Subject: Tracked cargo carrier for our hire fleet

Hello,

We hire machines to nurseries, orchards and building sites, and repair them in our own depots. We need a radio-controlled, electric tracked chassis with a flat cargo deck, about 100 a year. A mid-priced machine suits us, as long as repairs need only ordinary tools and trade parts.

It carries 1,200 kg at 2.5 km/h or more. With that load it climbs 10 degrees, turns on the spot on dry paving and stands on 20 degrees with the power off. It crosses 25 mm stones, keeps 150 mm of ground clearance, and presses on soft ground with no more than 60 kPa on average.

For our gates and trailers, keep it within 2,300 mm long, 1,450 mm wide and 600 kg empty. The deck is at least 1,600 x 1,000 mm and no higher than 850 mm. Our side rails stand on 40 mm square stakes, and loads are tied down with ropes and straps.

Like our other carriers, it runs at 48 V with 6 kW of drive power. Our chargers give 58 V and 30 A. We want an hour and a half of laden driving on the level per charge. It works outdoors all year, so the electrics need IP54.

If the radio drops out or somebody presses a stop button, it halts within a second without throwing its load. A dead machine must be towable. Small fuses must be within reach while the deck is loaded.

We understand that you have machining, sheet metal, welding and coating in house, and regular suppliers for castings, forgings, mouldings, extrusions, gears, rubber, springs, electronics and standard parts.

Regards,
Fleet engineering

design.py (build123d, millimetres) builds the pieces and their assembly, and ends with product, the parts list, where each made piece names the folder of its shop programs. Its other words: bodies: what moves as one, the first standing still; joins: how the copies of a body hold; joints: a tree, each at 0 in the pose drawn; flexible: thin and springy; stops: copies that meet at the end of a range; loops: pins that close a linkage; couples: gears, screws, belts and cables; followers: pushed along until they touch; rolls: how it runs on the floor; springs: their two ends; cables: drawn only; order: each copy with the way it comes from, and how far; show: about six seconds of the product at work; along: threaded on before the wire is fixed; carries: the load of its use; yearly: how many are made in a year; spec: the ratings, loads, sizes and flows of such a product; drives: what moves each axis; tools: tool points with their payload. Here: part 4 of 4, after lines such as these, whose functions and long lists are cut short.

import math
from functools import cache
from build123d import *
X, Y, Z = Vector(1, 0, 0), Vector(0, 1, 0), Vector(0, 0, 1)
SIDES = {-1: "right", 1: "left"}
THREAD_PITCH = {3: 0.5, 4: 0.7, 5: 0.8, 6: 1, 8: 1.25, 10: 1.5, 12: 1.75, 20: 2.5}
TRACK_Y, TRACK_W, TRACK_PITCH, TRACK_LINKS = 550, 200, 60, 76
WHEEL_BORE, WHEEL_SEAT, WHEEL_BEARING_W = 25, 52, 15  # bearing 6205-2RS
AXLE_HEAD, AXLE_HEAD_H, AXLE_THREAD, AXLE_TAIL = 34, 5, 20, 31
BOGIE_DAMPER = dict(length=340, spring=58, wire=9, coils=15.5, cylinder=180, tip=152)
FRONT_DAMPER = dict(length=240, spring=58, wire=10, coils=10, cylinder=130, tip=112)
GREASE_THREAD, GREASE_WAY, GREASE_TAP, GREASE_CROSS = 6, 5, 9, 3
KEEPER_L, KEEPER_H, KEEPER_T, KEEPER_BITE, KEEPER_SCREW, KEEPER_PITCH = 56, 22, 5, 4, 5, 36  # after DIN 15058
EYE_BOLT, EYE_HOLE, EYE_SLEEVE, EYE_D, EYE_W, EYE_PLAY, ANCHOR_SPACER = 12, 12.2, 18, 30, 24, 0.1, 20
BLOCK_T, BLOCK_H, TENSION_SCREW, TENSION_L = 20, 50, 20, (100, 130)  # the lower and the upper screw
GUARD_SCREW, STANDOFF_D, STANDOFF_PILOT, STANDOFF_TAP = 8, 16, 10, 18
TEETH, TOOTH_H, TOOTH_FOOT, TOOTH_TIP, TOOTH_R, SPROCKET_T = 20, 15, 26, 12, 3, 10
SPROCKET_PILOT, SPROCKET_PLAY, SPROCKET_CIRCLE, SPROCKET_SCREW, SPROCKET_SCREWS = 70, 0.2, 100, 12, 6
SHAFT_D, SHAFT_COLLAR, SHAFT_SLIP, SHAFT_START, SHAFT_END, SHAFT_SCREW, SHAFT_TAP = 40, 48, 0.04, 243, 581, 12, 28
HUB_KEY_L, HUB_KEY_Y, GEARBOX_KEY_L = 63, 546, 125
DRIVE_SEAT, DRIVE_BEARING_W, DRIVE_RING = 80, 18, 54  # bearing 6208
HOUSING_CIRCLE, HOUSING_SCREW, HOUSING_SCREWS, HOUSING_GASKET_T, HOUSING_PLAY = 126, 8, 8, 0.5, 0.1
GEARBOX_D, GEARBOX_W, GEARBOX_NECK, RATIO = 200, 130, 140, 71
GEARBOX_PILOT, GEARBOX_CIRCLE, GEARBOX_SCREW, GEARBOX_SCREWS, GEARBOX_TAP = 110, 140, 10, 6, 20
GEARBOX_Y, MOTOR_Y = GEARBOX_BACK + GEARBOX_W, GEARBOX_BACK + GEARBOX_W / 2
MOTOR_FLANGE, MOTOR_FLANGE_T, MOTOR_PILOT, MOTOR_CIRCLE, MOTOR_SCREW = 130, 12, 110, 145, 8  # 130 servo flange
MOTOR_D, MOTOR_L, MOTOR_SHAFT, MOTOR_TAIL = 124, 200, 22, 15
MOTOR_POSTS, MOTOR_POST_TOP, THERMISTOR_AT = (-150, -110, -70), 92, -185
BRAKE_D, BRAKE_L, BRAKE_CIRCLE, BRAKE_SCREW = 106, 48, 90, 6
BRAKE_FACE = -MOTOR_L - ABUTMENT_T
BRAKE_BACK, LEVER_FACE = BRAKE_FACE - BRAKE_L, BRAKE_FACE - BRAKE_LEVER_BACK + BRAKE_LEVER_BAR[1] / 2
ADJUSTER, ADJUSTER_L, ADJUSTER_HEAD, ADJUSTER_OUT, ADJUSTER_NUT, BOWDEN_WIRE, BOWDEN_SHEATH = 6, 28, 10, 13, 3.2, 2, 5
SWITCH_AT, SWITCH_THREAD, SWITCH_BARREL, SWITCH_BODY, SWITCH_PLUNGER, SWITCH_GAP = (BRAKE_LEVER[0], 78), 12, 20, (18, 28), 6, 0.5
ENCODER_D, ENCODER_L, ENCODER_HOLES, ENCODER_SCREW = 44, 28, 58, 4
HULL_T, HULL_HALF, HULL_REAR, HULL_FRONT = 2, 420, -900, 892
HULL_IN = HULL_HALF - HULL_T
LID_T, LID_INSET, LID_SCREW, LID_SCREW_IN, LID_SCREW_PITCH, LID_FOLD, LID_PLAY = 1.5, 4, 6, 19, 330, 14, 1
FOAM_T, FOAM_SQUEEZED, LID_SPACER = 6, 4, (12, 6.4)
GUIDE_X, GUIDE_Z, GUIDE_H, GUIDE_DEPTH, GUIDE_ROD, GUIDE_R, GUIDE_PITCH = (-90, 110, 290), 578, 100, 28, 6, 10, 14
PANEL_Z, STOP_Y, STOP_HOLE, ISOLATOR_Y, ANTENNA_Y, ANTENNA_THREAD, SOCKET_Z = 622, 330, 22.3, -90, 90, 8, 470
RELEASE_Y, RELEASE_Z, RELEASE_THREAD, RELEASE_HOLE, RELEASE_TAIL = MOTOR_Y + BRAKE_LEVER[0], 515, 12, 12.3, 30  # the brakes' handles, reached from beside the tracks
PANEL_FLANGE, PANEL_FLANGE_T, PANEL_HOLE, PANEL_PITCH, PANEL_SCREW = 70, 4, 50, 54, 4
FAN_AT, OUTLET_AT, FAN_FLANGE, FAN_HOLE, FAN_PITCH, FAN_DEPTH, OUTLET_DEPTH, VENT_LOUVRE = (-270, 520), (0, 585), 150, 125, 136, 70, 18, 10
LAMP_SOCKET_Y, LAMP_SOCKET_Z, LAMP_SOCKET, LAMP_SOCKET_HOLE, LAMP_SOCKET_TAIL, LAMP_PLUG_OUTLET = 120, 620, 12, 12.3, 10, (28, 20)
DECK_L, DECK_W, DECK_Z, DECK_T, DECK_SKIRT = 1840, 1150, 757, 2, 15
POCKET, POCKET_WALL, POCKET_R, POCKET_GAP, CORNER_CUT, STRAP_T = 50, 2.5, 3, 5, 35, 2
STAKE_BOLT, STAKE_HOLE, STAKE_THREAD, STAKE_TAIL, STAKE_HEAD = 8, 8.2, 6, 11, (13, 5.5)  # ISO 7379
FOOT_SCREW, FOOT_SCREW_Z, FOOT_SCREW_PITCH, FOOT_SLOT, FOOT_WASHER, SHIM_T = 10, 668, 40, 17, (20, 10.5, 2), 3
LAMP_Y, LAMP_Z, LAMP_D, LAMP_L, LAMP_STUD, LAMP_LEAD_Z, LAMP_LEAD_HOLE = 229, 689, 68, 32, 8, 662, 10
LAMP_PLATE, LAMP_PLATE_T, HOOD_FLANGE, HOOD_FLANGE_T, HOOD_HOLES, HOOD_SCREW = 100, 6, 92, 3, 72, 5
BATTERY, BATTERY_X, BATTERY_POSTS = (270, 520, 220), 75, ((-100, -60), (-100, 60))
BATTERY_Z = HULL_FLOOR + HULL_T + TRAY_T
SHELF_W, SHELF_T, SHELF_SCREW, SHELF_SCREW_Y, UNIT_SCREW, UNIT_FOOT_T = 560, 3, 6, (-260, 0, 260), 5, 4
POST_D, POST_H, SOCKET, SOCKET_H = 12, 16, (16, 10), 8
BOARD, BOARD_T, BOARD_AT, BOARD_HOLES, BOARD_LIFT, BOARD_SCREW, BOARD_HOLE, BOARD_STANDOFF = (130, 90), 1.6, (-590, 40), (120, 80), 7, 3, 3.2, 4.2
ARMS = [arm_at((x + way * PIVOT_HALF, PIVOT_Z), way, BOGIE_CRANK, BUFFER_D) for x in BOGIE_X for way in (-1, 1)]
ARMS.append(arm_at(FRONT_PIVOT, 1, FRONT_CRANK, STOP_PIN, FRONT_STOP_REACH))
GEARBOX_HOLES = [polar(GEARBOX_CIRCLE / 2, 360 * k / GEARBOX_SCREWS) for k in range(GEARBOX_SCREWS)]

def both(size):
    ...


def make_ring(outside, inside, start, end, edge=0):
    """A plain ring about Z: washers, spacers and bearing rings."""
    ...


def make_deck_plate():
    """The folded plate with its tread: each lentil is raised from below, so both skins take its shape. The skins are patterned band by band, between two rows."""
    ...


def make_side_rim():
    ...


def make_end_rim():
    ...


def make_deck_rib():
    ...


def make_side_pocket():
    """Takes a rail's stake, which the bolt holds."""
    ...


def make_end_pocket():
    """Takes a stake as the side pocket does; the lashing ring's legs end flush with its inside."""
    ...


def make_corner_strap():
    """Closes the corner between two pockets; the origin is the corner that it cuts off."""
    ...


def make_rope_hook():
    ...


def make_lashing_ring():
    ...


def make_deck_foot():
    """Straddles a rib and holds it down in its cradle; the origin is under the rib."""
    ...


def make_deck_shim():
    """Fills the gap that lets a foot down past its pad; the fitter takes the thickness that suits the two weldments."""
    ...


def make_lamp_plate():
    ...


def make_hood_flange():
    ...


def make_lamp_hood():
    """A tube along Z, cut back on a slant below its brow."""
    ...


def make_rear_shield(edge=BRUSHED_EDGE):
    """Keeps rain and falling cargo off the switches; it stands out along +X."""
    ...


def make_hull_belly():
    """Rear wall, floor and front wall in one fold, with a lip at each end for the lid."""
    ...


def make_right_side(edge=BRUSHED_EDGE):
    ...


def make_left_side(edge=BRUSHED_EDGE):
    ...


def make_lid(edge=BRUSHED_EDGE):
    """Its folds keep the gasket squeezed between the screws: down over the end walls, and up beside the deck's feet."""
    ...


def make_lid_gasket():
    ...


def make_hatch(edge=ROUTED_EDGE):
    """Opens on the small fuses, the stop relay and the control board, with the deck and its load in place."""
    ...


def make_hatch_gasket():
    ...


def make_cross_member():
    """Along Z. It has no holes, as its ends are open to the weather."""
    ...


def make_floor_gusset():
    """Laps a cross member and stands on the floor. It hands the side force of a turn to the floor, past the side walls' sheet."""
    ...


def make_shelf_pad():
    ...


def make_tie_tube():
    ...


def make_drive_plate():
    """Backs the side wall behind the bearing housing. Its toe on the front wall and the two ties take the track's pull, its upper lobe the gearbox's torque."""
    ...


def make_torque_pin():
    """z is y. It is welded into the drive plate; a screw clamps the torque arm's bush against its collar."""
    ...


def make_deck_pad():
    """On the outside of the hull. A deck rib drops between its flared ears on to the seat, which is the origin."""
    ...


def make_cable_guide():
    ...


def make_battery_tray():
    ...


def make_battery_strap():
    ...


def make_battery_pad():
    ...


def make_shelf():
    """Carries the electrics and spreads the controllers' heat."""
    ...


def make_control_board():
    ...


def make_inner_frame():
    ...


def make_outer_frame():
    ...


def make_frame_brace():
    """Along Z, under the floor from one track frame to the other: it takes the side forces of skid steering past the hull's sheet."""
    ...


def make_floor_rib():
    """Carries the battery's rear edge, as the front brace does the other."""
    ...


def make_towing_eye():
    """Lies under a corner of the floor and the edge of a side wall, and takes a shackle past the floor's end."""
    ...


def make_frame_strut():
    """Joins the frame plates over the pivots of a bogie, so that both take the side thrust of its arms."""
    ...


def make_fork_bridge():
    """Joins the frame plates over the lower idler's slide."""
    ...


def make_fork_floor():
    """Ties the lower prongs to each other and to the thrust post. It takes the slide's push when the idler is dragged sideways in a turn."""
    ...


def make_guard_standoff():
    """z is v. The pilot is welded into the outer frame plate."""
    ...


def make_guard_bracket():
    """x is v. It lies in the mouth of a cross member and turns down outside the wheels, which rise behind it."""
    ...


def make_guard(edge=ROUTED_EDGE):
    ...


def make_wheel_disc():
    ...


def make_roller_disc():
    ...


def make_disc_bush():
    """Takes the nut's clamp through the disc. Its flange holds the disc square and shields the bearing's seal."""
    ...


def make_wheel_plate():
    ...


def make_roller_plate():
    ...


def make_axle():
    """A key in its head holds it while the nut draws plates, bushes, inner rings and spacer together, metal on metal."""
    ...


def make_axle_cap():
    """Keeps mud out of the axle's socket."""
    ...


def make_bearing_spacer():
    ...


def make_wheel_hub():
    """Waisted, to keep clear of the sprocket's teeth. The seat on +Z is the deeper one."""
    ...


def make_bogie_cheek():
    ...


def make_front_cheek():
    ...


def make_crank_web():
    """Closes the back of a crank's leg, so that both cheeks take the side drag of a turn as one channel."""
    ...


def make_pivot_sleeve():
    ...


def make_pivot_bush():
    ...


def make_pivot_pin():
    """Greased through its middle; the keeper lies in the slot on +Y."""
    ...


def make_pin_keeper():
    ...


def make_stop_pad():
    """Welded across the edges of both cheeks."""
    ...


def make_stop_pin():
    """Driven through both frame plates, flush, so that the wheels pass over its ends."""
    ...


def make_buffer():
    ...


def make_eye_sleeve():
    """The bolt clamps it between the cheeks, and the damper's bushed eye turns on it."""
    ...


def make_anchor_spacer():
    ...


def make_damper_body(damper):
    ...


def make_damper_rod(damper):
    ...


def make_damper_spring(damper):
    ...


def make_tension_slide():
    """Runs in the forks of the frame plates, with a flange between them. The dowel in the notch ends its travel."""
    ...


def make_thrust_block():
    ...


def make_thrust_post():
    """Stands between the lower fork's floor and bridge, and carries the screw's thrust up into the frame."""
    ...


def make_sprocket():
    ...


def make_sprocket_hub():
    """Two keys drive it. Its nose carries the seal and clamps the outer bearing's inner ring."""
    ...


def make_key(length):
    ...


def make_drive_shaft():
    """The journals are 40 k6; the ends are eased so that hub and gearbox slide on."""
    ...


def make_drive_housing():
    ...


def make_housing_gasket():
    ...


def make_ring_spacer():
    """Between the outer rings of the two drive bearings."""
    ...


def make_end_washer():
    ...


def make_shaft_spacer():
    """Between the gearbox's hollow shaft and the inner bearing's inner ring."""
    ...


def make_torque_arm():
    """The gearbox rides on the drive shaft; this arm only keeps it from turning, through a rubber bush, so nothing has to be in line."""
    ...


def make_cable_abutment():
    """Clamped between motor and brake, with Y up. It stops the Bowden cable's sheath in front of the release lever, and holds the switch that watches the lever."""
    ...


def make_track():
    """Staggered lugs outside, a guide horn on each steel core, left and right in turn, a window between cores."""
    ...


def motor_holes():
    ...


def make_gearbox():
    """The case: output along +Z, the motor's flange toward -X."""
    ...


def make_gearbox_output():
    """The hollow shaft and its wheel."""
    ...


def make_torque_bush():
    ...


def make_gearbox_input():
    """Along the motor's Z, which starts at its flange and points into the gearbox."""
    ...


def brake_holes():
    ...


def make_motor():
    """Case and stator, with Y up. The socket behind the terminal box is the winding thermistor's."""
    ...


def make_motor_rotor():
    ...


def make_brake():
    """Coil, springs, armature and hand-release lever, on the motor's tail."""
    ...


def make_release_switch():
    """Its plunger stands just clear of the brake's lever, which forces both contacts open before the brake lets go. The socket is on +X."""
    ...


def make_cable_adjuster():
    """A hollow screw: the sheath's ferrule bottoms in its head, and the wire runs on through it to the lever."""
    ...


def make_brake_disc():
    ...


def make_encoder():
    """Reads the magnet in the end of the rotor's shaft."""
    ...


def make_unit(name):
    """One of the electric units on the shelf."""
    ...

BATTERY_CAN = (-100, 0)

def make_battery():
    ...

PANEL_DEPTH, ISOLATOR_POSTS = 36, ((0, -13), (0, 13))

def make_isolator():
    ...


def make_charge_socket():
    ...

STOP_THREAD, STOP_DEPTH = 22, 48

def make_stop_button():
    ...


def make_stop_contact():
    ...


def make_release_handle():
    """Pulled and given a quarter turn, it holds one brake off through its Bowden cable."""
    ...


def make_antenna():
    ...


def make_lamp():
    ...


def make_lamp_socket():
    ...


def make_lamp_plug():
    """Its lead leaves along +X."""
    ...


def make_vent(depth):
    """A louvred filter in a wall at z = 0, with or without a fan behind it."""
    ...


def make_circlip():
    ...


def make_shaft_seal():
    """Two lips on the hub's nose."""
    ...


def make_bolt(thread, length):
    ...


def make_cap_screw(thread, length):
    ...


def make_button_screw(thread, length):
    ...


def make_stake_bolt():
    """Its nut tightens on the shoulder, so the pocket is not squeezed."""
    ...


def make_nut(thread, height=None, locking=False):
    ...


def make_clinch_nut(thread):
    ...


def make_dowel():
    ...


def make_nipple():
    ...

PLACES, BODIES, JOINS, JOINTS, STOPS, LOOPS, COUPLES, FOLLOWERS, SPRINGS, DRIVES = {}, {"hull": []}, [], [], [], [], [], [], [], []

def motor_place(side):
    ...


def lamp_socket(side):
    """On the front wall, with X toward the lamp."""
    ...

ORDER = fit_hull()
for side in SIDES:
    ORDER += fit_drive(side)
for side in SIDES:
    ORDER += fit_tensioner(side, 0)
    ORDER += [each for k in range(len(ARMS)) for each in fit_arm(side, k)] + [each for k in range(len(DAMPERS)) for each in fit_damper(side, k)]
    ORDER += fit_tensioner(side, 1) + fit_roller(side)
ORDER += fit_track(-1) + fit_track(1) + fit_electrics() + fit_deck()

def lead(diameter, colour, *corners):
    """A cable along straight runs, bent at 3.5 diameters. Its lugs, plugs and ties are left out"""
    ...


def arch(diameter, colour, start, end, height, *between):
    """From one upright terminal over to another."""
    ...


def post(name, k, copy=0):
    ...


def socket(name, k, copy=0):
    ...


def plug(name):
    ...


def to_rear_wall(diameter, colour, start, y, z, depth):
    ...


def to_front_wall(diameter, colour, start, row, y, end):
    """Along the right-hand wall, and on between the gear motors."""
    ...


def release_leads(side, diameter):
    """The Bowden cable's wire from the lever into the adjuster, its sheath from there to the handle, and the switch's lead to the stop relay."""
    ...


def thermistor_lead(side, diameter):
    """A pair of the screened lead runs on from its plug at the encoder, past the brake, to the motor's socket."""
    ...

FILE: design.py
def harness():
    heavy, phase, twin, charge, signal, thin = 11.5, 8.5, 6, 5.5, 5, 4  # 35, 16, 2 x 1, 6 mm2, screened, 2.5 mm2
    top, inlet = BATTERY_Z + BATTERY[2], HULL_FRONT - PANEL_DEPTH
    plus, minus = ((BATTERY_X + x, y, top + POST_H) for x, y in BATTERY_POSTS)
    cables = [
        arch(heavy, "red", plus, post("Fuse", 0), 510),
        to_rear_wall(heavy, "red", post("Fuse", 1), ISOLATOR_Y, PANEL_Z + ISOLATOR_POSTS[0][1], PANEL_DEPTH + POST_H),
        to_rear_wall(heavy, "red", post("Contactor", 0), ISOLATOR_Y, PANEL_Z + ISOLATOR_POSTS[1][1], PANEL_DEPTH + POST_H),
        arch(heavy, "red", post("Contactor", 1), post("Busbar", 0), 500),
        arch(heavy, "black", minus, post("Busbar", 3, 1), 510),
        arch(thin, "red", post("Converter fuse", 1), post("Converter", 0), 520),
        to_rear_wall(thin, "grey", socket("Converter", 1), *FAN_AT, FAN_DEPTH),
        arch(thin, "black", post("Busbar", 0, 1), post("Converter", 1), 450),
        arch(twin, "grey", socket("Converter", 0), plug("supply"), 450),
        arch(twin, "grey", socket("Converter", 2), socket("Stop relay", 2), 490),
        arch(twin, "yellow", plug("stop"), socket("Stop relay", 0), 480),
        to_rear_wall(signal, "yellow", socket("Stop relay", 1), STOP_Y, PANEL_Z, STOP_DEPTH),
        to_front_wall(signal, "yellow", socket("Stop relay", 4), 3, 100 - STOP_Y, (HULL_FRONT - STOP_DEPTH, -STOP_Y, PANEL_Z)),
        to_front_wall(signal, "yellow", socket("Stop relay", 5), 2, 0, (inlet, 0, SOCKET_Z + 12)),
        to_front_wall(charge, "orange", post("Charge fuse", 1), 1, -12, (inlet, -12, SOCKET_Z)),
        to_front_wall(charge, "black", post("Busbar", 4, 1), 0, 12, (inlet, 12, SOCKET_Z)),
        arch(twin, "grey", plug("contactor"), socket("Contactor", 0), 470),
        arch(signal, "violet", plug("battery can"), (BATTERY_X + BATTERY_CAN[0], BATTERY_CAN[1], top + SOCKET_H), 530),
        arch(thin, "grey", plug("receiver"), socket("Receiver", 0), 420),
        to_rear_wall(thin, "black", socket("Receiver", 1), ANTENNA_Y, PANEL_Z, 12),
    ]
    for diameter, fuse, down in ((thin, "Converter fuse", POST_H / 4), (charge, "Charge fuse", POST_H * 3 / 4)):
        feed, fused = Vector(post("Contactor", 0)) - Vector(POST_D / 2, 0, down), post(fuse, 0)
        cables.append(lead(diameter, "red", feed, (fused[0], feed.Y, feed.Z), (*fused[:2], feed.Z), fused))
    for copy, (side, hand) in enumerate(SIDES.items()):
        lane, motor = side * (HULL_IN - GUIDE_DEPTH / 2), motor_place(side)
        heights = [GUIDE_Z + GUIDE_PITCH * (k - 2.5) for k in range(6)]
        on_motor = lambda up, along: tuple((motor * Pos(0, up, along)).position)
        runs = [(phase, colour, post("Controller", 2 + k, copy), on_motor(MOTOR_POST_TOP, MOTOR_POSTS[k])) for k, colour in enumerate(("yellow", "green", "blue"))]
        runs.append((signal, "grey", socket("Controller", 0, copy), on_motor(ENCODER_D / 2 + SOCKET_H, BRAKE_BACK - ENCODER_L / 2)))
        runs.append((twin, "black", plug(f"{hand} brake"), on_motor(BRAKE_D / 2 + SOCKET_H, BRAKE_FACE - BRAKE_L / 2)))
        cables += [arch(d, colour, start, end, z, (start[0], lane), (end[0], lane)) for (d, colour, start, end), z in zip(runs, heights)]
        lamp, z, y = plug(f"{hand} lamp"), heights[-1], side * LAMP_SOCKET_Y
        outlet, gap = (lamp_socket(side) * Pos(LAMP_PLUG_OUTLET[0], 0, LAMP_PLUG_OUTLET[1])).position, DECK_L / 2 - 4 * signal
        rise = [(gap, side * (LAMP_Y - 35), LAMP_SOCKET_Z), (gap, side * LAMP_Y, LAMP_SOCKET_Z), (gap, side * LAMP_Y, LAMP_LEAD_Z)]
        cables += [
            *release_leads(side, signal), thermistor_lead(side, thin),
            arch(thin, "yellow", socket("Stop relay", (6, 3)[copy]), socket("Controller", 2, copy), 475),
            lead(signal, "black", lamp, (*lamp[:2], z), (lamp[0] - 40, lane, z), (500, lane, z), (720, y, LAMP_SOCKET_Z), (HULL_FRONT - LAMP_SOCKET_TAIL, y, LAMP_SOCKET_Z)),
            lead(signal, "black", outlet, outlet + Y * side * 20, *rise, (DECK_L / 2, side * LAMP_Y, LAMP_LEAD_Z)),
            arch(heavy, "red", post("Busbar", 1 + copy), post("Controller", 0, copy), 490),
            arch(heavy, "black", post("Busbar", 2 - copy, 1), post("Controller", 1, copy), 490),
            arch(signal, "violet", plug(f"{hand} can"), socket("Controller", 1, copy), 460),
        ]
    return cables


def copies(name, piece):
    return [place * piece for place in PLACES[name]]


if __name__ == "__main__":
    assembly = Compound(children=[
        *copies("Deck plate", make_deck_plate()),  # Deck plate
        *copies("Side rim", make_side_rim()),  # Side rim
        *copies("End rim", make_end_rim()),  # End rim
        *copies("Deck rib", make_deck_rib()),  # Deck rib
        *copies("Side pocket", make_side_pocket()),  # Side pocket
        *copies("End pocket", make_end_pocket()),  # End pocket
        *copies("Corner strap", make_corner_strap()),  # Corner strap
        *copies("Rope hook", make_rope_hook()),  # Rope hook
        *copies("Lashing ring", make_lashing_ring()),  # Lashing ring
        *copies("Deck foot", make_deck_foot()),  # Deck foot
        *copies("Deck shim", make_deck_shim()),  # Deck shim
        *copies("Lamp plate", make_lamp_plate()),  # Lamp plate
        *copies("Hood flange", make_hood_flange()),  # Hood flange
        *copies("Lamp hood", make_lamp_hood()),  # Lamp hood
        *copies("Rear shield", make_rear_shield()),  # Rear shield
        *copies("Hull belly", make_hull_belly()),  # Hull belly
        *copies("Right side", make_right_side()),  # Right side
        *copies("Left side", make_left_side()),  # Left side
        *copies("Lid", make_lid()),  # Lid
        *copies("Lid gasket", make_lid_gasket()),  # Lid gasket
        *copies("Hatch", make_hatch()),  # Hatch
        *copies("Hatch gasket", make_hatch_gasket()),  # Hatch gasket
        *copies("Cross member", make_cross_member()),  # Cross member
        *copies("Shelf pad", make_shelf_pad()),  # Shelf pad
        *copies("Tie tube", make_tie_tube()),  # Tie tube
        *copies("Drive plate", make_drive_plate()),  # Drive plate
        *copies("Torque pin", make_torque_pin()),  # Torque pin
        *copies("Deck pad", make_deck_pad()),  # Deck pad
        *copies("Cable guide", make_cable_guide()),  # Cable guide
        *copies("Battery tray", make_battery_tray()),  # Battery tray
        *copies("Battery strap", make_battery_strap()),  # Battery strap
        *copies("Battery pad", make_battery_pad()),  # Battery pad
        *copies("Shelf", make_shelf()),  # Shelf
        *copies("Control board", make_control_board()),  # Control board
        *copies("Inner frame", make_inner_frame()),  # Inner frame
        *copies("Outer frame", make_outer_frame()),  # Outer frame
        *copies("Frame brace", make_frame_brace()),  # Frame brace
        *copies("Floor rib", make_floor_rib()),  # Floor rib
        *copies("Fork bridge", make_fork_bridge()),  # Fork bridge
        *copies("Fork floor", make_fork_floor()),  # Fork floor
        *copies("Guard standoff", make_guard_standoff()),  # Guard standoff
        *copies("Guard bracket", make_guard_bracket()),  # Guard bracket
        *copies("Guard", make_guard()),  # Guard
        *copies("Wheel disc", make_wheel_disc()),  # Wheel disc
        *copies("Roller disc", make_roller_disc()),  # Roller disc
        *copies("Disc bush", make_disc_bush()),  # Disc bush
        *copies("Wheel plate", make_wheel_plate()),  # Wheel plate
        *copies("Roller plate", make_roller_plate()),  # Roller plate
        *copies("Axle", make_axle()),  # Axle
        *copies("Axle cap", make_axle_cap()),  # Axle cap
        *copies("Bearing spacer", make_bearing_spacer()),  # Bearing spacer
        *copies("Wheel hub", make_wheel_hub()),  # Wheel hub
        *copies("Bogie cheek", make_bogie_cheek()),  # Bogie cheek
        *copies("Front cheek", make_front_cheek()),  # Front cheek
        *copies("Crank web", make_crank_web()),  # Crank web
        *copies("Pivot sleeve", make_pivot_sleeve()),  # Pivot sleeve
        *copies("Pivot bush", make_pivot_bush()),  # Pivot bush
        *copies("Pivot pin", make_pivot_pin()),  # Pivot pin
        *copies("Pin keeper", make_pin_keeper()),  # Pin keeper
        *copies("Stop pad", make_stop_pad()),  # Stop pad
        *copies("Buffer", make_buffer()),  # Buffer
        *copies("Eye sleeve", make_eye_sleeve()),  # Eye sleeve
        *copies("Anchor spacer", make_anchor_spacer()),  # Anchor spacer
        *copies("Tension slide", make_tension_slide()),  # Tension slide
        *copies("Thrust block", make_thrust_block()),  # Thrust block
        *copies("Thrust post", make_thrust_post()),  # Thrust post
        *copies("Sprocket", make_sprocket()),  # Sprocket
        *copies("Sprocket hub", make_sprocket_hub()),  # Sprocket hub
        *copies("Drive shaft", make_drive_shaft()),  # Drive shaft
        *copies("Drive housing", make_drive_housing()),  # Drive housing
        *copies("Housing gasket", make_housing_gasket()),  # Housing gasket
        *copies("Ring spacer", make_ring_spacer()),  # Ring spacer
        *copies("End washer", make_end_washer()),  # End washer
        *copies("Shaft spacer", make_shaft_spacer()),  # Shaft spacer
        *copies("Torque arm", make_torque_arm()),  # Torque arm
        *copies("Cable abutment", make_cable_abutment()),  # Cable abutment
        *copies("Floor gusset", make_floor_gusset()),  # Floor gusset
        *copies("Frame strut", make_frame_strut()),  # Frame strut
        *copies("Towing eye", make_towing_eye()),  # Towing eye
        *copies("Track", make_track()),  # Track
        *copies("Wheel bearing cup", make_ring(WHEEL_SEAT, 34.2, 0, WHEEL_BEARING_W)),  # Wheel bearing cup
        *copies("Wheel bearing ring", make_ring(33.6, WHEEL_BORE, 0, WHEEL_BEARING_W)),  # Wheel bearing ring
        *copies("Drive bearing cup", make_ring(DRIVE_SEAT, DRIVE_RING + 0.1, 0, DRIVE_BEARING_W)),  # Drive bearing cup
        *copies("Drive bearing ring", make_ring(DRIVE_RING, SHAFT_D, 0, DRIVE_BEARING_W)),  # Drive bearing ring
        *copies("Shaft seal", make_shaft_seal()),  # Shaft seal
        *copies("Circlip", make_circlip()),  # Circlip
        *copies("Key", make_key(HUB_KEY_L)),  # Key
        *copies("Gearbox key", make_key(GEARBOX_KEY_L)),  # Gearbox key
        *copies("Torque bush", make_torque_bush()),  # Torque bush
        *copies("Damper", make_damper_body(BOGIE_DAMPER)),  # Damper
        *copies("Damper rod", make_damper_rod(BOGIE_DAMPER)),  # Damper rod
        *copies("Damper spring", make_damper_spring(BOGIE_DAMPER)),  # Damper spring
        *copies("Front damper", make_damper_body(FRONT_DAMPER)),  # Front damper
        *copies("Front damper rod", make_damper_rod(FRONT_DAMPER)),  # Front damper rod
        *copies("Front damper spring", make_damper_spring(FRONT_DAMPER)),  # Front damper spring
        *copies("Gearbox", make_gearbox()),  # Gearbox
        *copies("Gearbox output", make_gearbox_output()),  # Gearbox output
        *copies("Gearbox input", make_gearbox_input()),  # Gearbox input
        *copies("Motor", make_motor()),  # Motor
        *copies("Motor rotor", make_motor_rotor()),  # Motor rotor
        *copies("Brake", make_brake()),  # Brake
        *copies("Brake disc", make_brake_disc()),  # Brake disc
        *copies("Encoder", make_encoder()),  # Encoder
        *copies("Battery", make_battery()),  # Battery
        *copies("Controller", make_unit("Controller")),  # Controller
        *copies("Fuse", make_unit("Fuse")),  # Fuse
        *copies("Busbar", make_unit("Busbar")),  # Busbar
        *copies("Contactor", make_unit("Contactor")),  # Contactor
        *copies("Converter", make_unit("Converter")),  # Converter
        *copies("Converter fuse", make_unit("Converter fuse")),  # Converter fuse
        *copies("Charge fuse", make_unit("Charge fuse")),  # Charge fuse
        *copies("Stop relay", make_unit("Stop relay")),  # Stop relay
        *copies("Filter fan", make_vent(FAN_DEPTH)),  # Filter fan
        *copies("Outlet filter", make_vent(OUTLET_DEPTH)),  # Outlet filter
        *copies("Receiver", make_unit("Receiver")),  # Receiver
        *copies("Antenna", make_antenna()),  # Antenna
        *copies("Isolator", make_isolator()),  # Isolator
        *copies("Charge socket", make_charge_socket()),  # Charge socket
        *copies("Stop button", make_stop_button()),  # Stop button
        *copies("Stop contact", make_stop_contact()),  # Stop contact
        *copies("Release handle", make_release_handle()),  # Release handle
        *copies("Release switch", make_release_switch()),  # Release switch
        *copies("Cable adjuster", make_cable_adjuster()),  # Cable adjuster
        *copies("Adjuster nut", make_nut(ADJUSTER, ADJUSTER_NUT)),  # Adjuster nut
        *copies("Lamp", make_lamp()),  # Lamp
        *copies("Lamp socket", make_lamp_socket()),  # Lamp socket
        *copies("Lamp plug", make_lamp_plug()),  # Lamp plug
        *copies("Socket nut", make_nut(LAMP_SOCKET, 6)),  # Socket nut
        *copies("Antenna nut", make_nut(ANTENNA_THREAD, 4)),  # Antenna nut
        *copies("Grease nipple", make_nipple()),  # Grease nipple
        *copies("Dowel", make_dowel()),  # Dowel
        *copies("Axle washer", make_ring(37, 21, 0, 3)),  # Axle washer
        *copies("Axle nut", make_nut(AXLE_THREAD, locking=True)),  # Axle nut
        *copies("Lower tension screw", make_bolt(TENSION_SCREW, TENSION_L[0])),  # Lower tension screw
        *copies("Tension screw", make_bolt(TENSION_SCREW, TENSION_L[1])),  # Tension screw
        *copies("Lock nut", make_nut(TENSION_SCREW)),  # Lock nut
        *copies("Stop pin", make_stop_pin()),  # Stop pin
        *copies("Eye bolt", make_bolt(EYE_BOLT, 65)),  # Eye bolt
        *copies("Anchor bolt", make_bolt(EYE_BOLT, 90)),  # Anchor bolt
        *copies("Eye nut", make_nut(EYE_BOLT, locking=True)),  # Eye nut
        *copies("Keeper screw", make_cap_screw(KEEPER_SCREW, 10)),  # Keeper screw
        *copies("Housing screw", make_cap_screw(HOUSING_SCREW, 25)),  # Housing screw
        *copies("Motor screw", make_cap_screw(MOTOR_SCREW, 25)),  # Motor screw
        *copies("Gearbox screw", make_cap_screw(GEARBOX_SCREW, 25)),  # Gearbox screw
        *copies("Deck screw", make_cap_screw(FOOT_SCREW, 20)),  # Deck screw
        *copies("Deck washer", make_ring(*FOOT_WASHER[:2], 0, FOOT_WASHER[2])),  # Deck washer
        *copies("Brake screw", make_cap_screw(BRAKE_SCREW, 65)),  # Brake screw
        *copies("Encoder screw", make_cap_screw(ENCODER_SCREW, 10)),  # Encoder screw
        *copies("Shaft screw", make_bolt(SHAFT_SCREW, 30)),  # Shaft screw
        *copies("Sprocket screw", make_bolt(SPROCKET_SCREW, 25)),  # Sprocket screw
        *copies("Guard screw", make_button_screw(GUARD_SCREW, 12)),  # Guard screw
        *copies("Stake bolt", make_stake_bolt()),  # Stake bolt
        *copies("Stake nut", make_nut(STAKE_THREAD, locking=True)),  # Stake nut
        *copies("Lamp nut", make_nut(LAMP_STUD, locking=True)),  # Lamp nut
        *copies("Hood screw", make_button_screw(HOOD_SCREW, 8)),  # Hood screw
        *copies("Cover screw", make_button_screw(LID_SCREW, 12)),  # Cover screw
        *copies("Lid screw", make_button_screw(LID_SCREW, 12)),  # Lid screw
        *copies("Lid spacer", make_ring(*LID_SPACER, 0, FOAM_SQUEEZED)),  # Lid spacer
        *copies("Panel screw", make_button_screw(PANEL_SCREW, 12)),  # Panel screw
        *copies("Panel nut", make_nut(PANEL_SCREW, locking=True)),  # Panel nut
        *copies("Unit screw", make_cap_screw(UNIT_SCREW, 10)),  # Unit screw
        *copies("Board screw", make_button_screw(BOARD_SCREW, 6)),  # Board screw
        *copies("Board standoff", make_ring(BOARD_STANDOFF, BOARD_SCREW, 0, SHELF_T + BOARD_LIFT)),  # Board standoff
        *copies("Clinch nut M5", make_clinch_nut(5)),  # Clinch nut M5
        *copies("Clinch nut M6", make_clinch_nut(6)),  # Clinch nut M6
    ])


def thread(male, diameter, start, way, pitch=None):
    return {"male": male, "d": diameter, "pitch": pitch or THREAD_PITCH[diameter], "from": list(start), "to": list(Vector(start) + way)}


def tapped_holes(diameter, mouths, way):
    return [thread(False, diameter, mouth, way) for mouth in mouths]


def drive(distance, seconds, *lifted):
    move = {"roll": distance}
    for hand in SIDES.values():
        move[f"{hand} track"] = 360 * distance / (TEETH * TRACK_PITCH)
        move.update({f"{hand} arm {k}": 0.9 * arm["bump"] * (k in lifted) for k, arm in enumerate(ARMS, 1)})
    return {"move": move, "seconds": seconds, "steady": True}


S235, S355, ALLOY_STEEL, SHEET_ALLOY = "mild steel S235", "structural steel S355", "alloy steel 42CrMo4", "aluminium 5052-H32"

BLACK, DECK_BLACK, NYLON, ZINC = "#1c1d21 paint", "#232832 paint", "#17181b plastic", "zinc steel"
MOTOR = "brushless motor 48 V 3 kW 3000 rpm, 130 flange, with winding thermistor"
GEARBOX = "right-angle hypoid gearbox 71:1 with hollow shaft 40, 1250 N m peak, 1600 N m in an emergency stop"
BRAKE = "spring-applied brake 10 N m, 12 V 24 W, with hand-release lever"
DAMPER = "coil-over damper 340 mm with bushed eyes, stroke 120 mm, chrome-silicon spring 41 N/mm with 650 N preload"
STIFF_DAMPER = "coil-over damper 240 mm with bushed eyes, stroke 50 mm, chrome-silicon spring 110 N/mm with 4000 N preload"
WHEEL_BEARING = "sealed ball bearing 6205-2RS 25 x 52 x 15, greased for life"
DRIVE_BEARING = "ball bearing 6208-2RS 40 x 80 x 18"
PATCHED = " with locking and sealing patch"
PAYLOAD_KG = 1200

product = {
    "name": "Tracked cargo chassis",
    "yearly": 100,
    "pieces": {
        "Deck plate": {"folder": "deck_plate", "material": S235, "finish": DECK_BLACK},
        "Side rim": {"folder": "side_rim", "material": S235, "finish": BLACK},
        "End rim": {"folder": "end_rim", "material": S235, "finish": BLACK},
        "Deck rib": {"folder": "deck_rib", "material": S355, "finish": BLACK},
        "Side pocket": {"folder": "side_pocket", "material": S235, "finish": BLACK},
        "End pocket": {"folder": "end_pocket", "material": S235, "finish": BLACK},
        "Corner strap": {"folder": "corner_strap", "material": S235, "finish": BLACK},
        "Rope hook": {"folder": "rope_hook", "material": S355, "finish": BLACK},
        "Lashing ring": {"folder": "lashing_ring", "material": "stainless steel 304", "finish": "stainless steel"},
        "Deck foot": {"folder": "deck_foot", "material": S235, "finish": BLACK},
        "Deck shim": {"folder": "deck_shim", "material": SHEET_ALLOY, "finish": "aluminium"},
        "Lamp plate": {"folder": "lamp_plate", "material": S235, "finish": BLACK},
        "Hood flange": {"folder": "hood_flange", "material": S235, "finish": BLACK},
        "Lamp hood": {"folder": "lamp_hood", "material": S235, "finish": BLACK},
        "Rear shield": {"folder": "rear_shield", "material": S235, "finish": BLACK},
        "Hull belly": {"folder": "hull_belly", "material": S235, "finish": BLACK},
        "Right side": {"folder": "right_side", "material": S235, "finish": BLACK},
        "Left side": {"folder": "left_side", "material": S235, "finish": BLACK},
        "Lid": {"folder": "lid", "material": SHEET_ALLOY, "finish": BLACK},
        "Lid gasket": {"folder": "lid_gasket", "material": "foam", "finish": "black foam"},
        "Hatch": {"folder": "hatch", "material": SHEET_ALLOY, "finish": BLACK},
        "Hatch gasket": {"folder": "hatch_gasket", "material": "foam", "finish": "black foam"},
        "Cross member": {"folder": "cross_member", "material": S355, "finish": BLACK},
        "Shelf pad": {"folder": "shelf_pad", "material": S235, "finish": BLACK},
        "Tie tube": {"folder": "tie_tube", "material": S235, "finish": BLACK},
        "Drive plate": {"folder": "drive_plate", "material": S355, "finish": BLACK},
        "Torque pin": {"folder": "torque_pin", "material": S355, "finish": BLACK},
        "Deck pad": {"folder": "deck_pad", "material": S235, "finish": BLACK},
        "Cable guide": {"folder": "cable_guide", "material": S235, "finish": BLACK},
        "Battery tray": {"folder": "battery_tray", "material": S235, "finish": BLACK},
        "Battery strap": {"folder": "battery_strap", "material": S235, "finish": ZINC},
        "Battery pad": {"folder": "battery_pad", "material": "foam", "finish": "black foam"},
        "Shelf": {"folder": "shelf", "material": SHEET_ALLOY, "finish": "aluminium"},
        "Control board": {"folder": "control_board", "material": "FR4", "finish": "green plastic"},
        "Inner frame": {"folder": "inner_frame", "material": S355, "finish": BLACK},
        "Outer frame": {"folder": "outer_frame", "material": S355, "finish": BLACK},
        "Frame brace": {"folder": "frame_brace", "material": S355, "finish": BLACK},
        "Floor rib": {"folder": "floor_rib", "material": S355, "finish": BLACK},
        "Fork bridge": {"folder": "fork_bridge", "material": S355, "finish": BLACK},
        "Fork floor": {"folder": "fork_floor", "material": S355, "finish": BLACK},
        "Guard standoff": {"folder": "guard_standoff", "material": S235, "finish": BLACK},
        "Guard bracket": {"folder": "guard_bracket", "material": S235, "finish": BLACK},
        "Guard": {"folder": "guard", "material": SHEET_ALLOY, "finish": BLACK},
        "Wheel disc": {"folder": "wheel_disc", "material": "PA6", "finish": NYLON},
        "Roller disc": {"folder": "roller_disc", "material": "PA6", "finish": NYLON},
        "Disc bush": {"folder": "disc_bush", "material": "aluminium 6061-T6", "finish": "black anodised aluminium"},
        "Wheel plate": {"folder": "wheel_plate", "material": "aluminium 6061-T6", "finish": BLACK},
        "Roller plate": {"folder": "roller_plate", "material": "aluminium 6061-T6", "finish": BLACK},
        "Axle": {"folder": "axle", "material": "steel C45", "finish": "blackened steel"},
        "Axle cap": {"folder": "axle_cap", "material": "PA6", "finish": NYLON},
        "Bearing spacer": {"folder": "bearing_spacer", "material": S235, "finish": ZINC},
        "Wheel hub": {"folder": "wheel_hub", "material": S355, "finish": BLACK},
        "Bogie cheek": {"folder": "bogie_cheek", "material": S355, "finish": BLACK},
        "Front cheek": {"folder": "front_cheek", "material": S355, "finish": BLACK},
        "Crank web": {"folder": "crank_web", "material": S355, "finish": BLACK},
        "Pivot sleeve": {"folder": "pivot_sleeve", "material": S355, "finish": BLACK},
        "Pivot bush": {"bought": "wrapped bronze bush with flange ISO 3547 25 x 28 x 21.5", "material": "phosphor bronze", "finish": "bronze", "grams": 28},
        "Pivot pin": {"folder": "pivot_pin", "material": ALLOY_STEEL, "finish": ZINC},
        "Pin keeper": {"folder": "pin_keeper", "material": S355, "finish": ZINC},
        "Stop pad": {"folder": "stop_pad", "material": S355, "finish": BLACK},
        "Buffer": {"folder": "buffer", "material": "TPU", "finish": "black rubber"},
        "Eye sleeve": {"folder": "eye_sleeve", "material": ALLOY_STEEL, "finish": ZINC},
        "Anchor spacer": {"folder": "anchor_spacer", "material": S235, "finish": ZINC},
        "Tension slide": {"folder": "tension_slide", "material": "aluminium 6061-T6", "finish": "black anodised aluminium"},
        "Thrust block": {"folder": "thrust_block", "material": S355, "finish": BLACK, "threads": [thread(False, TENSION_SCREW, (0, 0, BLOCK_T / 2), -Z * BLOCK_T)]},
        "Thrust post": {"folder": "thrust_post", "material": S355, "finish": BLACK, "threads": [thread(False, TENSION_SCREW, (0, 0, BLOCK_T / 2), -Z * BLOCK_T)]},
        "Sprocket": {"folder": "sprocket", "material": "wear steel 450 HB", "finish": BLACK},
        "Sprocket hub": {"folder": "sprocket_hub", "material": ALLOY_STEEL, "finish": ZINC},
        "Drive shaft": {"folder": "drive_shaft", "material": ALLOY_STEEL, "finish": "blackened steel"},
        "Drive housing": {"folder": "drive_housing", "material": "aluminium A356", "finish": BLACK},
        "Housing gasket": {"folder": "housing_gasket", "material": "card", "finish": "grey card"},
        "Ring spacer": {"folder": "ring_spacer", "material": "aluminium 6061-T6", "finish": "aluminium"},
        "End washer": {"folder": "end_washer", "material": S355, "finish": ZINC},
        "Shaft spacer": {"folder": "shaft_spacer", "material": S235, "finish": "blackened steel"},
        "Torque arm": {"folder": "torque_arm", "material": S355, "finish": BLACK},
        "Cable abutment": {"folder": "cable_abutment", "material": S355, "finish": ZINC},
        "Floor gusset": {"folder": "floor_gusset", "material": S355, "finish": BLACK},
        "Frame strut": {"folder": "frame_strut", "material": S355, "finish": BLACK},
        "Towing eye": {"folder": "towing_eye", "material": S355, "finish": BLACK},
        "Track": {"bought": "rubber track 200 x 60 x 76 with steel cores and cords", "material": "rubber NR", "finish": "#38393b rubber", "grams": 30000},
        "Wheel bearing cup": {"bought": WHEEL_BEARING, "finish": "steel", "grams": 88},
        "Wheel bearing ring": {"bought": WHEEL_BEARING, "finish": "steel", "grams": 40},
        "Drive bearing cup": {"bought": DRIVE_BEARING, "finish": "steel", "grams": 250},
        "Drive bearing ring": {"bought": DRIVE_BEARING, "finish": "steel", "grams": 120},
        "Shaft seal": {"bought": "double-lip shaft seal 55 x 72 x 8", "material": "rubber NBR", "finish": "black rubber", "grams": 25},
        "Circlip": {"bought": "circlip DIN 472 80 x 2.5", "material": "spring steel", "finish": "blackened steel", "grams": 22, "flexible": True},
        "Key": {"bought": "parallel key DIN 6885 A 12 x 8 x 63, quenched and tempered", "material": ALLOY_STEEL, "finish": "steel", "grams": 46},
        "Gearbox key": {"bought": "parallel key DIN 6885 A 12 x 8 x 125, quenched and tempered", "material": ALLOY_STEEL, "finish": "steel", "grams": 92},
        "Torque bush": {"bought": "bonded rubber bush 25 x 50 x 24/30 with steel sleeves", "finish": "blackened steel", "grams": 150},
        "Damper": {"bought": DAMPER, "finish": "black paint", "grams": 560},
        "Damper rod": {"bought": DAMPER, "finish": "chrome", "grams": 270},
        "Damper spring": {"bought": DAMPER, "material": "spring steel", "finish": "chrome", "grams": 1200},
        "Front damper": {"bought": STIFF_DAMPER, "finish": "black paint", "grams": 450},
        "Front damper rod": {"bought": STIFF_DAMPER, "finish": "chrome", "grams": 220},
        "Front damper spring": {"bought": STIFF_DAMPER, "material": "spring steel", "finish": "chrome", "grams": 930},
        "Gearbox": {"bought": GEARBOX, "finish": "#5b6f8c paint", "grams": 10450, "threads": [
            *tapped_holes(MOTOR_SCREW, [(-GEARBOX_NECK, y, MOTOR_Y + z) for y, z in motor_holes()], X * 18),
            *tapped_holes(GEARBOX_SCREW, [(x, y, GEARBOX_Y) for x, y in GEARBOX_HOLES], -Z * GEARBOX_TAP)]},
        "Gearbox output": {"bought": GEARBOX, "finish": "steel", "grams": 4550},
        "Gearbox input": {"bought": GEARBOX, "finish": "steel", "grams": 800},
        "Motor": {"bought": MOTOR, "finish": "black paint", "grams": 6800, "threads": tapped_holes(BRAKE_SCREW, [(x, y, -MOTOR_L) for x, y in brake_holes()], Z * 16)},
        "Motor rotor": {"bought": MOTOR, "finish": "steel", "grams": 3200},
        "Brake": {"bought": BRAKE, "finish": "zinc steel", "grams": 1900, "threads": tapped_holes(ENCODER_SCREW, [(x, 0, BRAKE_BACK) for x in both(ENCODER_HOLES)], Z * 10)},
        "Brake disc": {"bought": BRAKE, "finish": "steel", "grams": 250},
        "Encoder": {"bought": "magnetic encoder 5 V, 1024 lines with Hall tracks", "finish": "black plastic", "grams": 90},
        "Battery": {"bought": "LiFePO4 battery pack 48 V 100 Ah, 150 A, 300 A peak, with BMS protection, thermistors and CAN", "finish": "#27477d paint", "grams": 42000},
        "Controller": {"bought": "brushless motor controller 48 V 150 A with CAN and quick-stop input", "finish": "aluminium", "grams": 1700},
        "Fuse": {"bought": "ANL fuse 200 A 80 V in its holder", "finish": "black plastic", "grams": 160},
        "Busbar": {"bought": "busbar 300 A, five M8 studs", "finish": "black plastic", "grams": 220},
        "Contactor": {"bought": "contactor 300 A, coil 12 V 6 W, with precharge resistor", "finish": "white plastic", "grams": 450},
        "Converter": {"bought": "DC-DC converter 48 V to 12 V 10 A", "finish": "aluminium", "grams": 400},
        "Converter fuse": {"bought": "fuse 5 A 80 V in its holder", "finish": "black plastic", "grams": 30},
        "Charge fuse": {"bought": "fuse 40 A 80 V in its holder", "finish": "black plastic", "grams": 35},
        "Stop relay": {"bought": "safety relay 12 V 3 W, two channels, bridging 20 ms dips, with instant contacts and 6 A contacts delayed by 1 s", "finish": "yellow plastic", "grams": 250},
        "Filter fan": {"bought": "filter fan 12 V 12 W, 100 m3/h, IP54 with gasket, cut-out 125", "finish": "black plastic", "grams": 600},
        "Outlet filter": {"bought": "outlet filter, IP54 with gasket, cut-out 125", "finish": "black plastic", "grams": 180},
        "Receiver": {"bought": "radio receiver 2.4 GHz 5 V, S.BUS", "finish": "black plastic", "grams": 25},
        "Antenna": {"bought": "bulkhead antenna 2.4 GHz with O-ring", "finish": "black plastic", "grams": 25, "threads": [thread(True, ANTENNA_THREAD, (0, 0, 0), -Z * 12)]},
        "Isolator": {"bought": "battery isolator switch 300 A 48 V, IP67 with gasket", "finish": "red plastic", "grams": 250},
        "Charge socket": {"bought": "charge socket 58 V 50 A with flap, gasket and plug-in switch", "finish": "black plastic", "grams": 120},
        "Stop button": {"bought": "emergency stop button 22 mm, mushroom head, IP65", "finish": "red plastic", "grams": 40, "threads": [thread(True, STOP_THREAD, (0, 0, 0), -Z * 14, 1)]},
        "Stop contact": {"bought": "contact block 10 A, two normally closed contacts, with ring nut", "finish": "black plastic", "grams": 35, "threads": [thread(False, STOP_THREAD, (0, 0, -HULL_T), -Z * 15, 1)]},
        "Release handle": {"bought": "Bowden cable with twist-lock T-handle, sealed bulkhead M12 x 1.5", "finish": "black plastic", "grams": 150, "threads": [thread(True, RELEASE_THREAD, (0, 0, 0), -Z * RELEASE_TAIL, 1.5)]},
        "Release switch": {"bought": "plunger limit switch M12 x 1.5, 3 A, two positive-opening normally closed contacts, 1 mm to open, 10 mm travel", "finish": "nickel", "grams": 45, "threads": [thread(True, SWITCH_THREAD, (0, 0, 0), -Z * SWITCH_BARREL, 1.5)]},
        "Cable adjuster": {"bought": "Bowden cable adjuster M6 x 28", "finish": ZINC, "grams": 9, "threads": [thread(True, ADJUSTER, (0, 0, 0), -Z * ADJUSTER_L)]},
        "Adjuster nut": {"bought": "ISO4035 M6"},
        "Lamp": {"bought": "sealed LED headlamp 12 V 10 W", "finish": "chrome", "grams": 160, "threads": [thread(True, LAMP_STUD, (0, 0, 0), -Z * (LAMP_PLATE_T + 11))]},
        "Lamp socket": {"bought": "panel socket M12 4 A, IP67 with O-ring", "finish": "nickel", "grams": 18, "threads": [thread(True, LAMP_SOCKET, (0, 0, 0), -Z * LAMP_SOCKET_TAIL, 1.5), thread(True, LAMP_SOCKET, (0, 0, 4), Z * 10, 1)]},
        "Lamp plug": {"bought": "angled plug M12 4 A, IP67", "finish": "black plastic", "grams": 20, "threads": [thread(False, LAMP_SOCKET, (0, 0, 4), Z * 10, 1)]},
        "Socket nut": {"bought": "ISO4035 M12x1.5"},
        "Antenna nut": {"bought": "ISO4035 M8"},
        "Grease nipple": {"bought": "grease nipple DIN 71412 A M6", "finish": ZINC, "grams": 3, "threads": [thread(True, GREASE_THREAD, (0, 0, 0), -Z * 5.5)]},
        "Dowel": {"bought": "ISO2338 8x70"},
        "Axle washer": {"bought": "ISO7089 M20"},
        "Axle nut": {"bought": "ISO7040 M20"},
        "Lower tension screw": {"bought": "ISO4017 M20x100"},
        "Tension screw": {"bought": "ISO4017 M20x130"},
        "Lock nut": {"bought": "ISO4032 M20"},
        "Stop pin": {"bought": "spring pin ISO 8752 20 x 70", "material": "spring steel", "finish": ZINC, "grams": 105},
        "Eye bolt": {"bought": "hexagon bolt ISO 4014 M12 x 65 class 10.9", "finish": ZINC, "grams": 72, "threads": [thread(True, EYE_BOLT, (0, 0, -65), Z * 30)]},
        "Anchor bolt": {"bought": "hexagon bolt ISO 4014 M12 x 90 class 10.9", "finish": ZINC, "grams": 94, "threads": [thread(True, EYE_BOLT, (0, 0, -90), Z * 30)]},
        "Eye nut": {"bought": "ISO7040 M12"},
        "Keeper screw": {"bought": "ISO4762 M5x10" + PATCHED},
        "Housing screw": {"bought": "ISO4762 M8x25" + PATCHED},
        "Motor screw": {"bought": "ISO4762 M8x25" + PATCHED},
        "Gearbox screw": {"bought": "ISO4762 M10x25" + PATCHED},
        "Deck screw": {"bought": "ISO4762 M10x20" + PATCHED},
        "Deck washer": {"bought": "ISO7089 M10"},
        "Brake screw": {"bought": "ISO4762 M6x65" + PATCHED},
        "Encoder screw": {"bought": "ISO4762 M4x10" + PATCHED},
        "Shaft screw": {"bought": "ISO4017 M12x30" + PATCHED},
        "Sprocket screw": {"bought": "ISO4017 M12x25 class 10.9" + PATCHED},
        "Guard screw": {"bought": "ISO7380 M8x12" + PATCHED, "finish": "stainless steel"},
        "Stake bolt": {"bought": "shoulder screw ISO 7379 8 x 50, M6", "material": "stainless steel 304", "grams": 27, "finish": "stainless steel", "threads": [thread(True, STAKE_THREAD, (0, 0, -POCKET), -Z * STAKE_TAIL)]},
        "Stake nut": {"bought": "ISO7040 M6"},
        "Lamp nut": {"bought": "ISO7040 M8"},
        "Hood screw": {"bought": "ISO7380 M5x8" + PATCHED, "finish": "stainless steel"},
        "Cover screw": {"bought": "ISO7380 M6x12" + PATCHED},
        "Lid screw": {"bought": "ISO7380 M6x12 with O-ring under the head", "finish": "stainless steel"},
        "Lid spacer": {"bought": "spacer 12 x 6.4 x 4", "material": "aluminium 6061-T6", "finish": "aluminium", "grams": 1},
        "Panel screw": {"bought": "ISO7380 M4x12 with O-ring under the head", "finish": "stainless steel"},
        "Panel nut": {"bought": "ISO10511 M4"},
        "Unit screw": {"bought": "ISO4762 M5x10" + PATCHED},
        "Board screw": {"bought": "ISO7380 M3x6" + PATCHED},
        "Board standoff": {"bought": "STANDOFF M3x10"},
        "Clinch nut M5": {"bought": "CLINCH M5"},
        "Clinch nut M6": {"bought": "CLINCH M6"},
    },
    "bodies": BODIES,
    # Welds are MIG, without their beads. The hull's seams, bend reliefs and the gaps between its lips are welded shut and ground flat
    # Bearings, keys, dowels, seals and clinch fasteners are drawn at their nominal sizes; their interference lies in their tolerances
    "joins": JOINS,
    "joints": JOINTS,
    "stops": STOPS,
    "loops": LOOPS,
    "couples": COUPLES,
    "followers": FOLLOWERS,
    "springs": SPRINGS,
    # A track gives 610 N m for good and 1220 briefly, at 3.0 km/h. With 1200 kg aboard, the springs keep the lower idler off level ground, and the front wheel bears lightly.
    # It then needs 165 on the level, 450 on a 10 degree slope, 720 for the seconds of a turn on the spot (900 on dry paving), and 1000 to turn on that
    # slope (1170 on dry paving). It climbs 16 degrees for good, and the brakes hold it on 25.
    "drives": DRIVES,
    "tools": [{"on": "Deck plate-1", "at": [0, 0, DECK_Z + DECK_T], "payload_kg": PAYLOAD_KG}],
    "carries": [{"on": ["Deck plate-1"], "newtons": round(PAYLOAD_KG * 9.81)}],
    # 48 V, 142 A rated (105 A on a 10 degree slope, 168 A for the seconds of a level turn) and 284 A peak: battery, fuse, isolator, contactor and busbars feed both controllers on 35 mm2.
    #   Each controller drives its motor on three 16 mm2 phases, and reads its encoder and winding thermistor on a screened lead, which branches at the encoder.
    # 58 V, 30 A: the 50 A charge socket is fed on 6 mm2 through its own 40 A fuse from the isolator's side of the contactor, so the isolator kills it.
    # 12 V, 7.8 A: the converter, fed through its own fuse from the same post, supplies the fan, the stop relay and the control board.
    #   The board switches each lamp (0.8 A) on a twin lead, which unplugs at the front wall when the deck comes off.
    #   Each lamp has a fast 2 A fuse, which the converter's 10 A opens in 5 ms. The board's reservoir and the coils' own current bridge that dip.
    # 12 V through the stop relay's delayed contacts, 4.5 A: the board switches the contactor's coil (0.5 A, fused 1 A) and each brake (2 A, fused 3 A) on twin leads.
    #   Both stop buttons, the charge socket's switch and the switch at each brake's release lever lie in the relay's two channels,
    #   so the machine can't drive while it is plugged in or while a brake is held off by hand.
    #   Opening them trips each controller's quick-stop input at once: the tracks ramp down at 0.15 g in 0.6 s, which neither shifts nor tips the load.
    #   After 1 s the relay opens the contactor and lets both brakes close. On loss of radio the board runs the same ramp first.
    #   Without power, a Bowden cable from each handle on the front wall holds that side's brake off for towing; its sheath stops in an adjuster on the motor.
    # 5 V, 0.1 A: the board supplies the receiver and reads its S.BUS; a coaxial lead joins the antenna.
    # CAN: the board commands each controller, and reads volts, current, speed and temperature from it and from the battery.
    #   Charging ends at 95 %, and the board slows the machine downhill to the current that the battery will take, or stops it on the brakes.
    # On the board, the supply, the stop relay, the coils, the lamps, CAN and the receiver each have their own kind of socket, so that no lead fits another's.
    "cables": harness(),
    "order": ORDER,
    "rolls": {"along": [1, 0, 0], "wheels": []},
    "show": [drive(600, 1.2), drive(906, 0.6, 5), drive(1212, 0.6, 5, 4), drive(1518, 0.6, 4, 3), drive(1824, 0.6, 3, 2), drive(2130, 0.6, 2, 1), drive(2400, 0.6), drive(1200, 2.4)],
    "spec": {"size": [2000, 1300, 760], "grams": 560000, "volts": 48, "watts": 6000, "ip": 54},
}
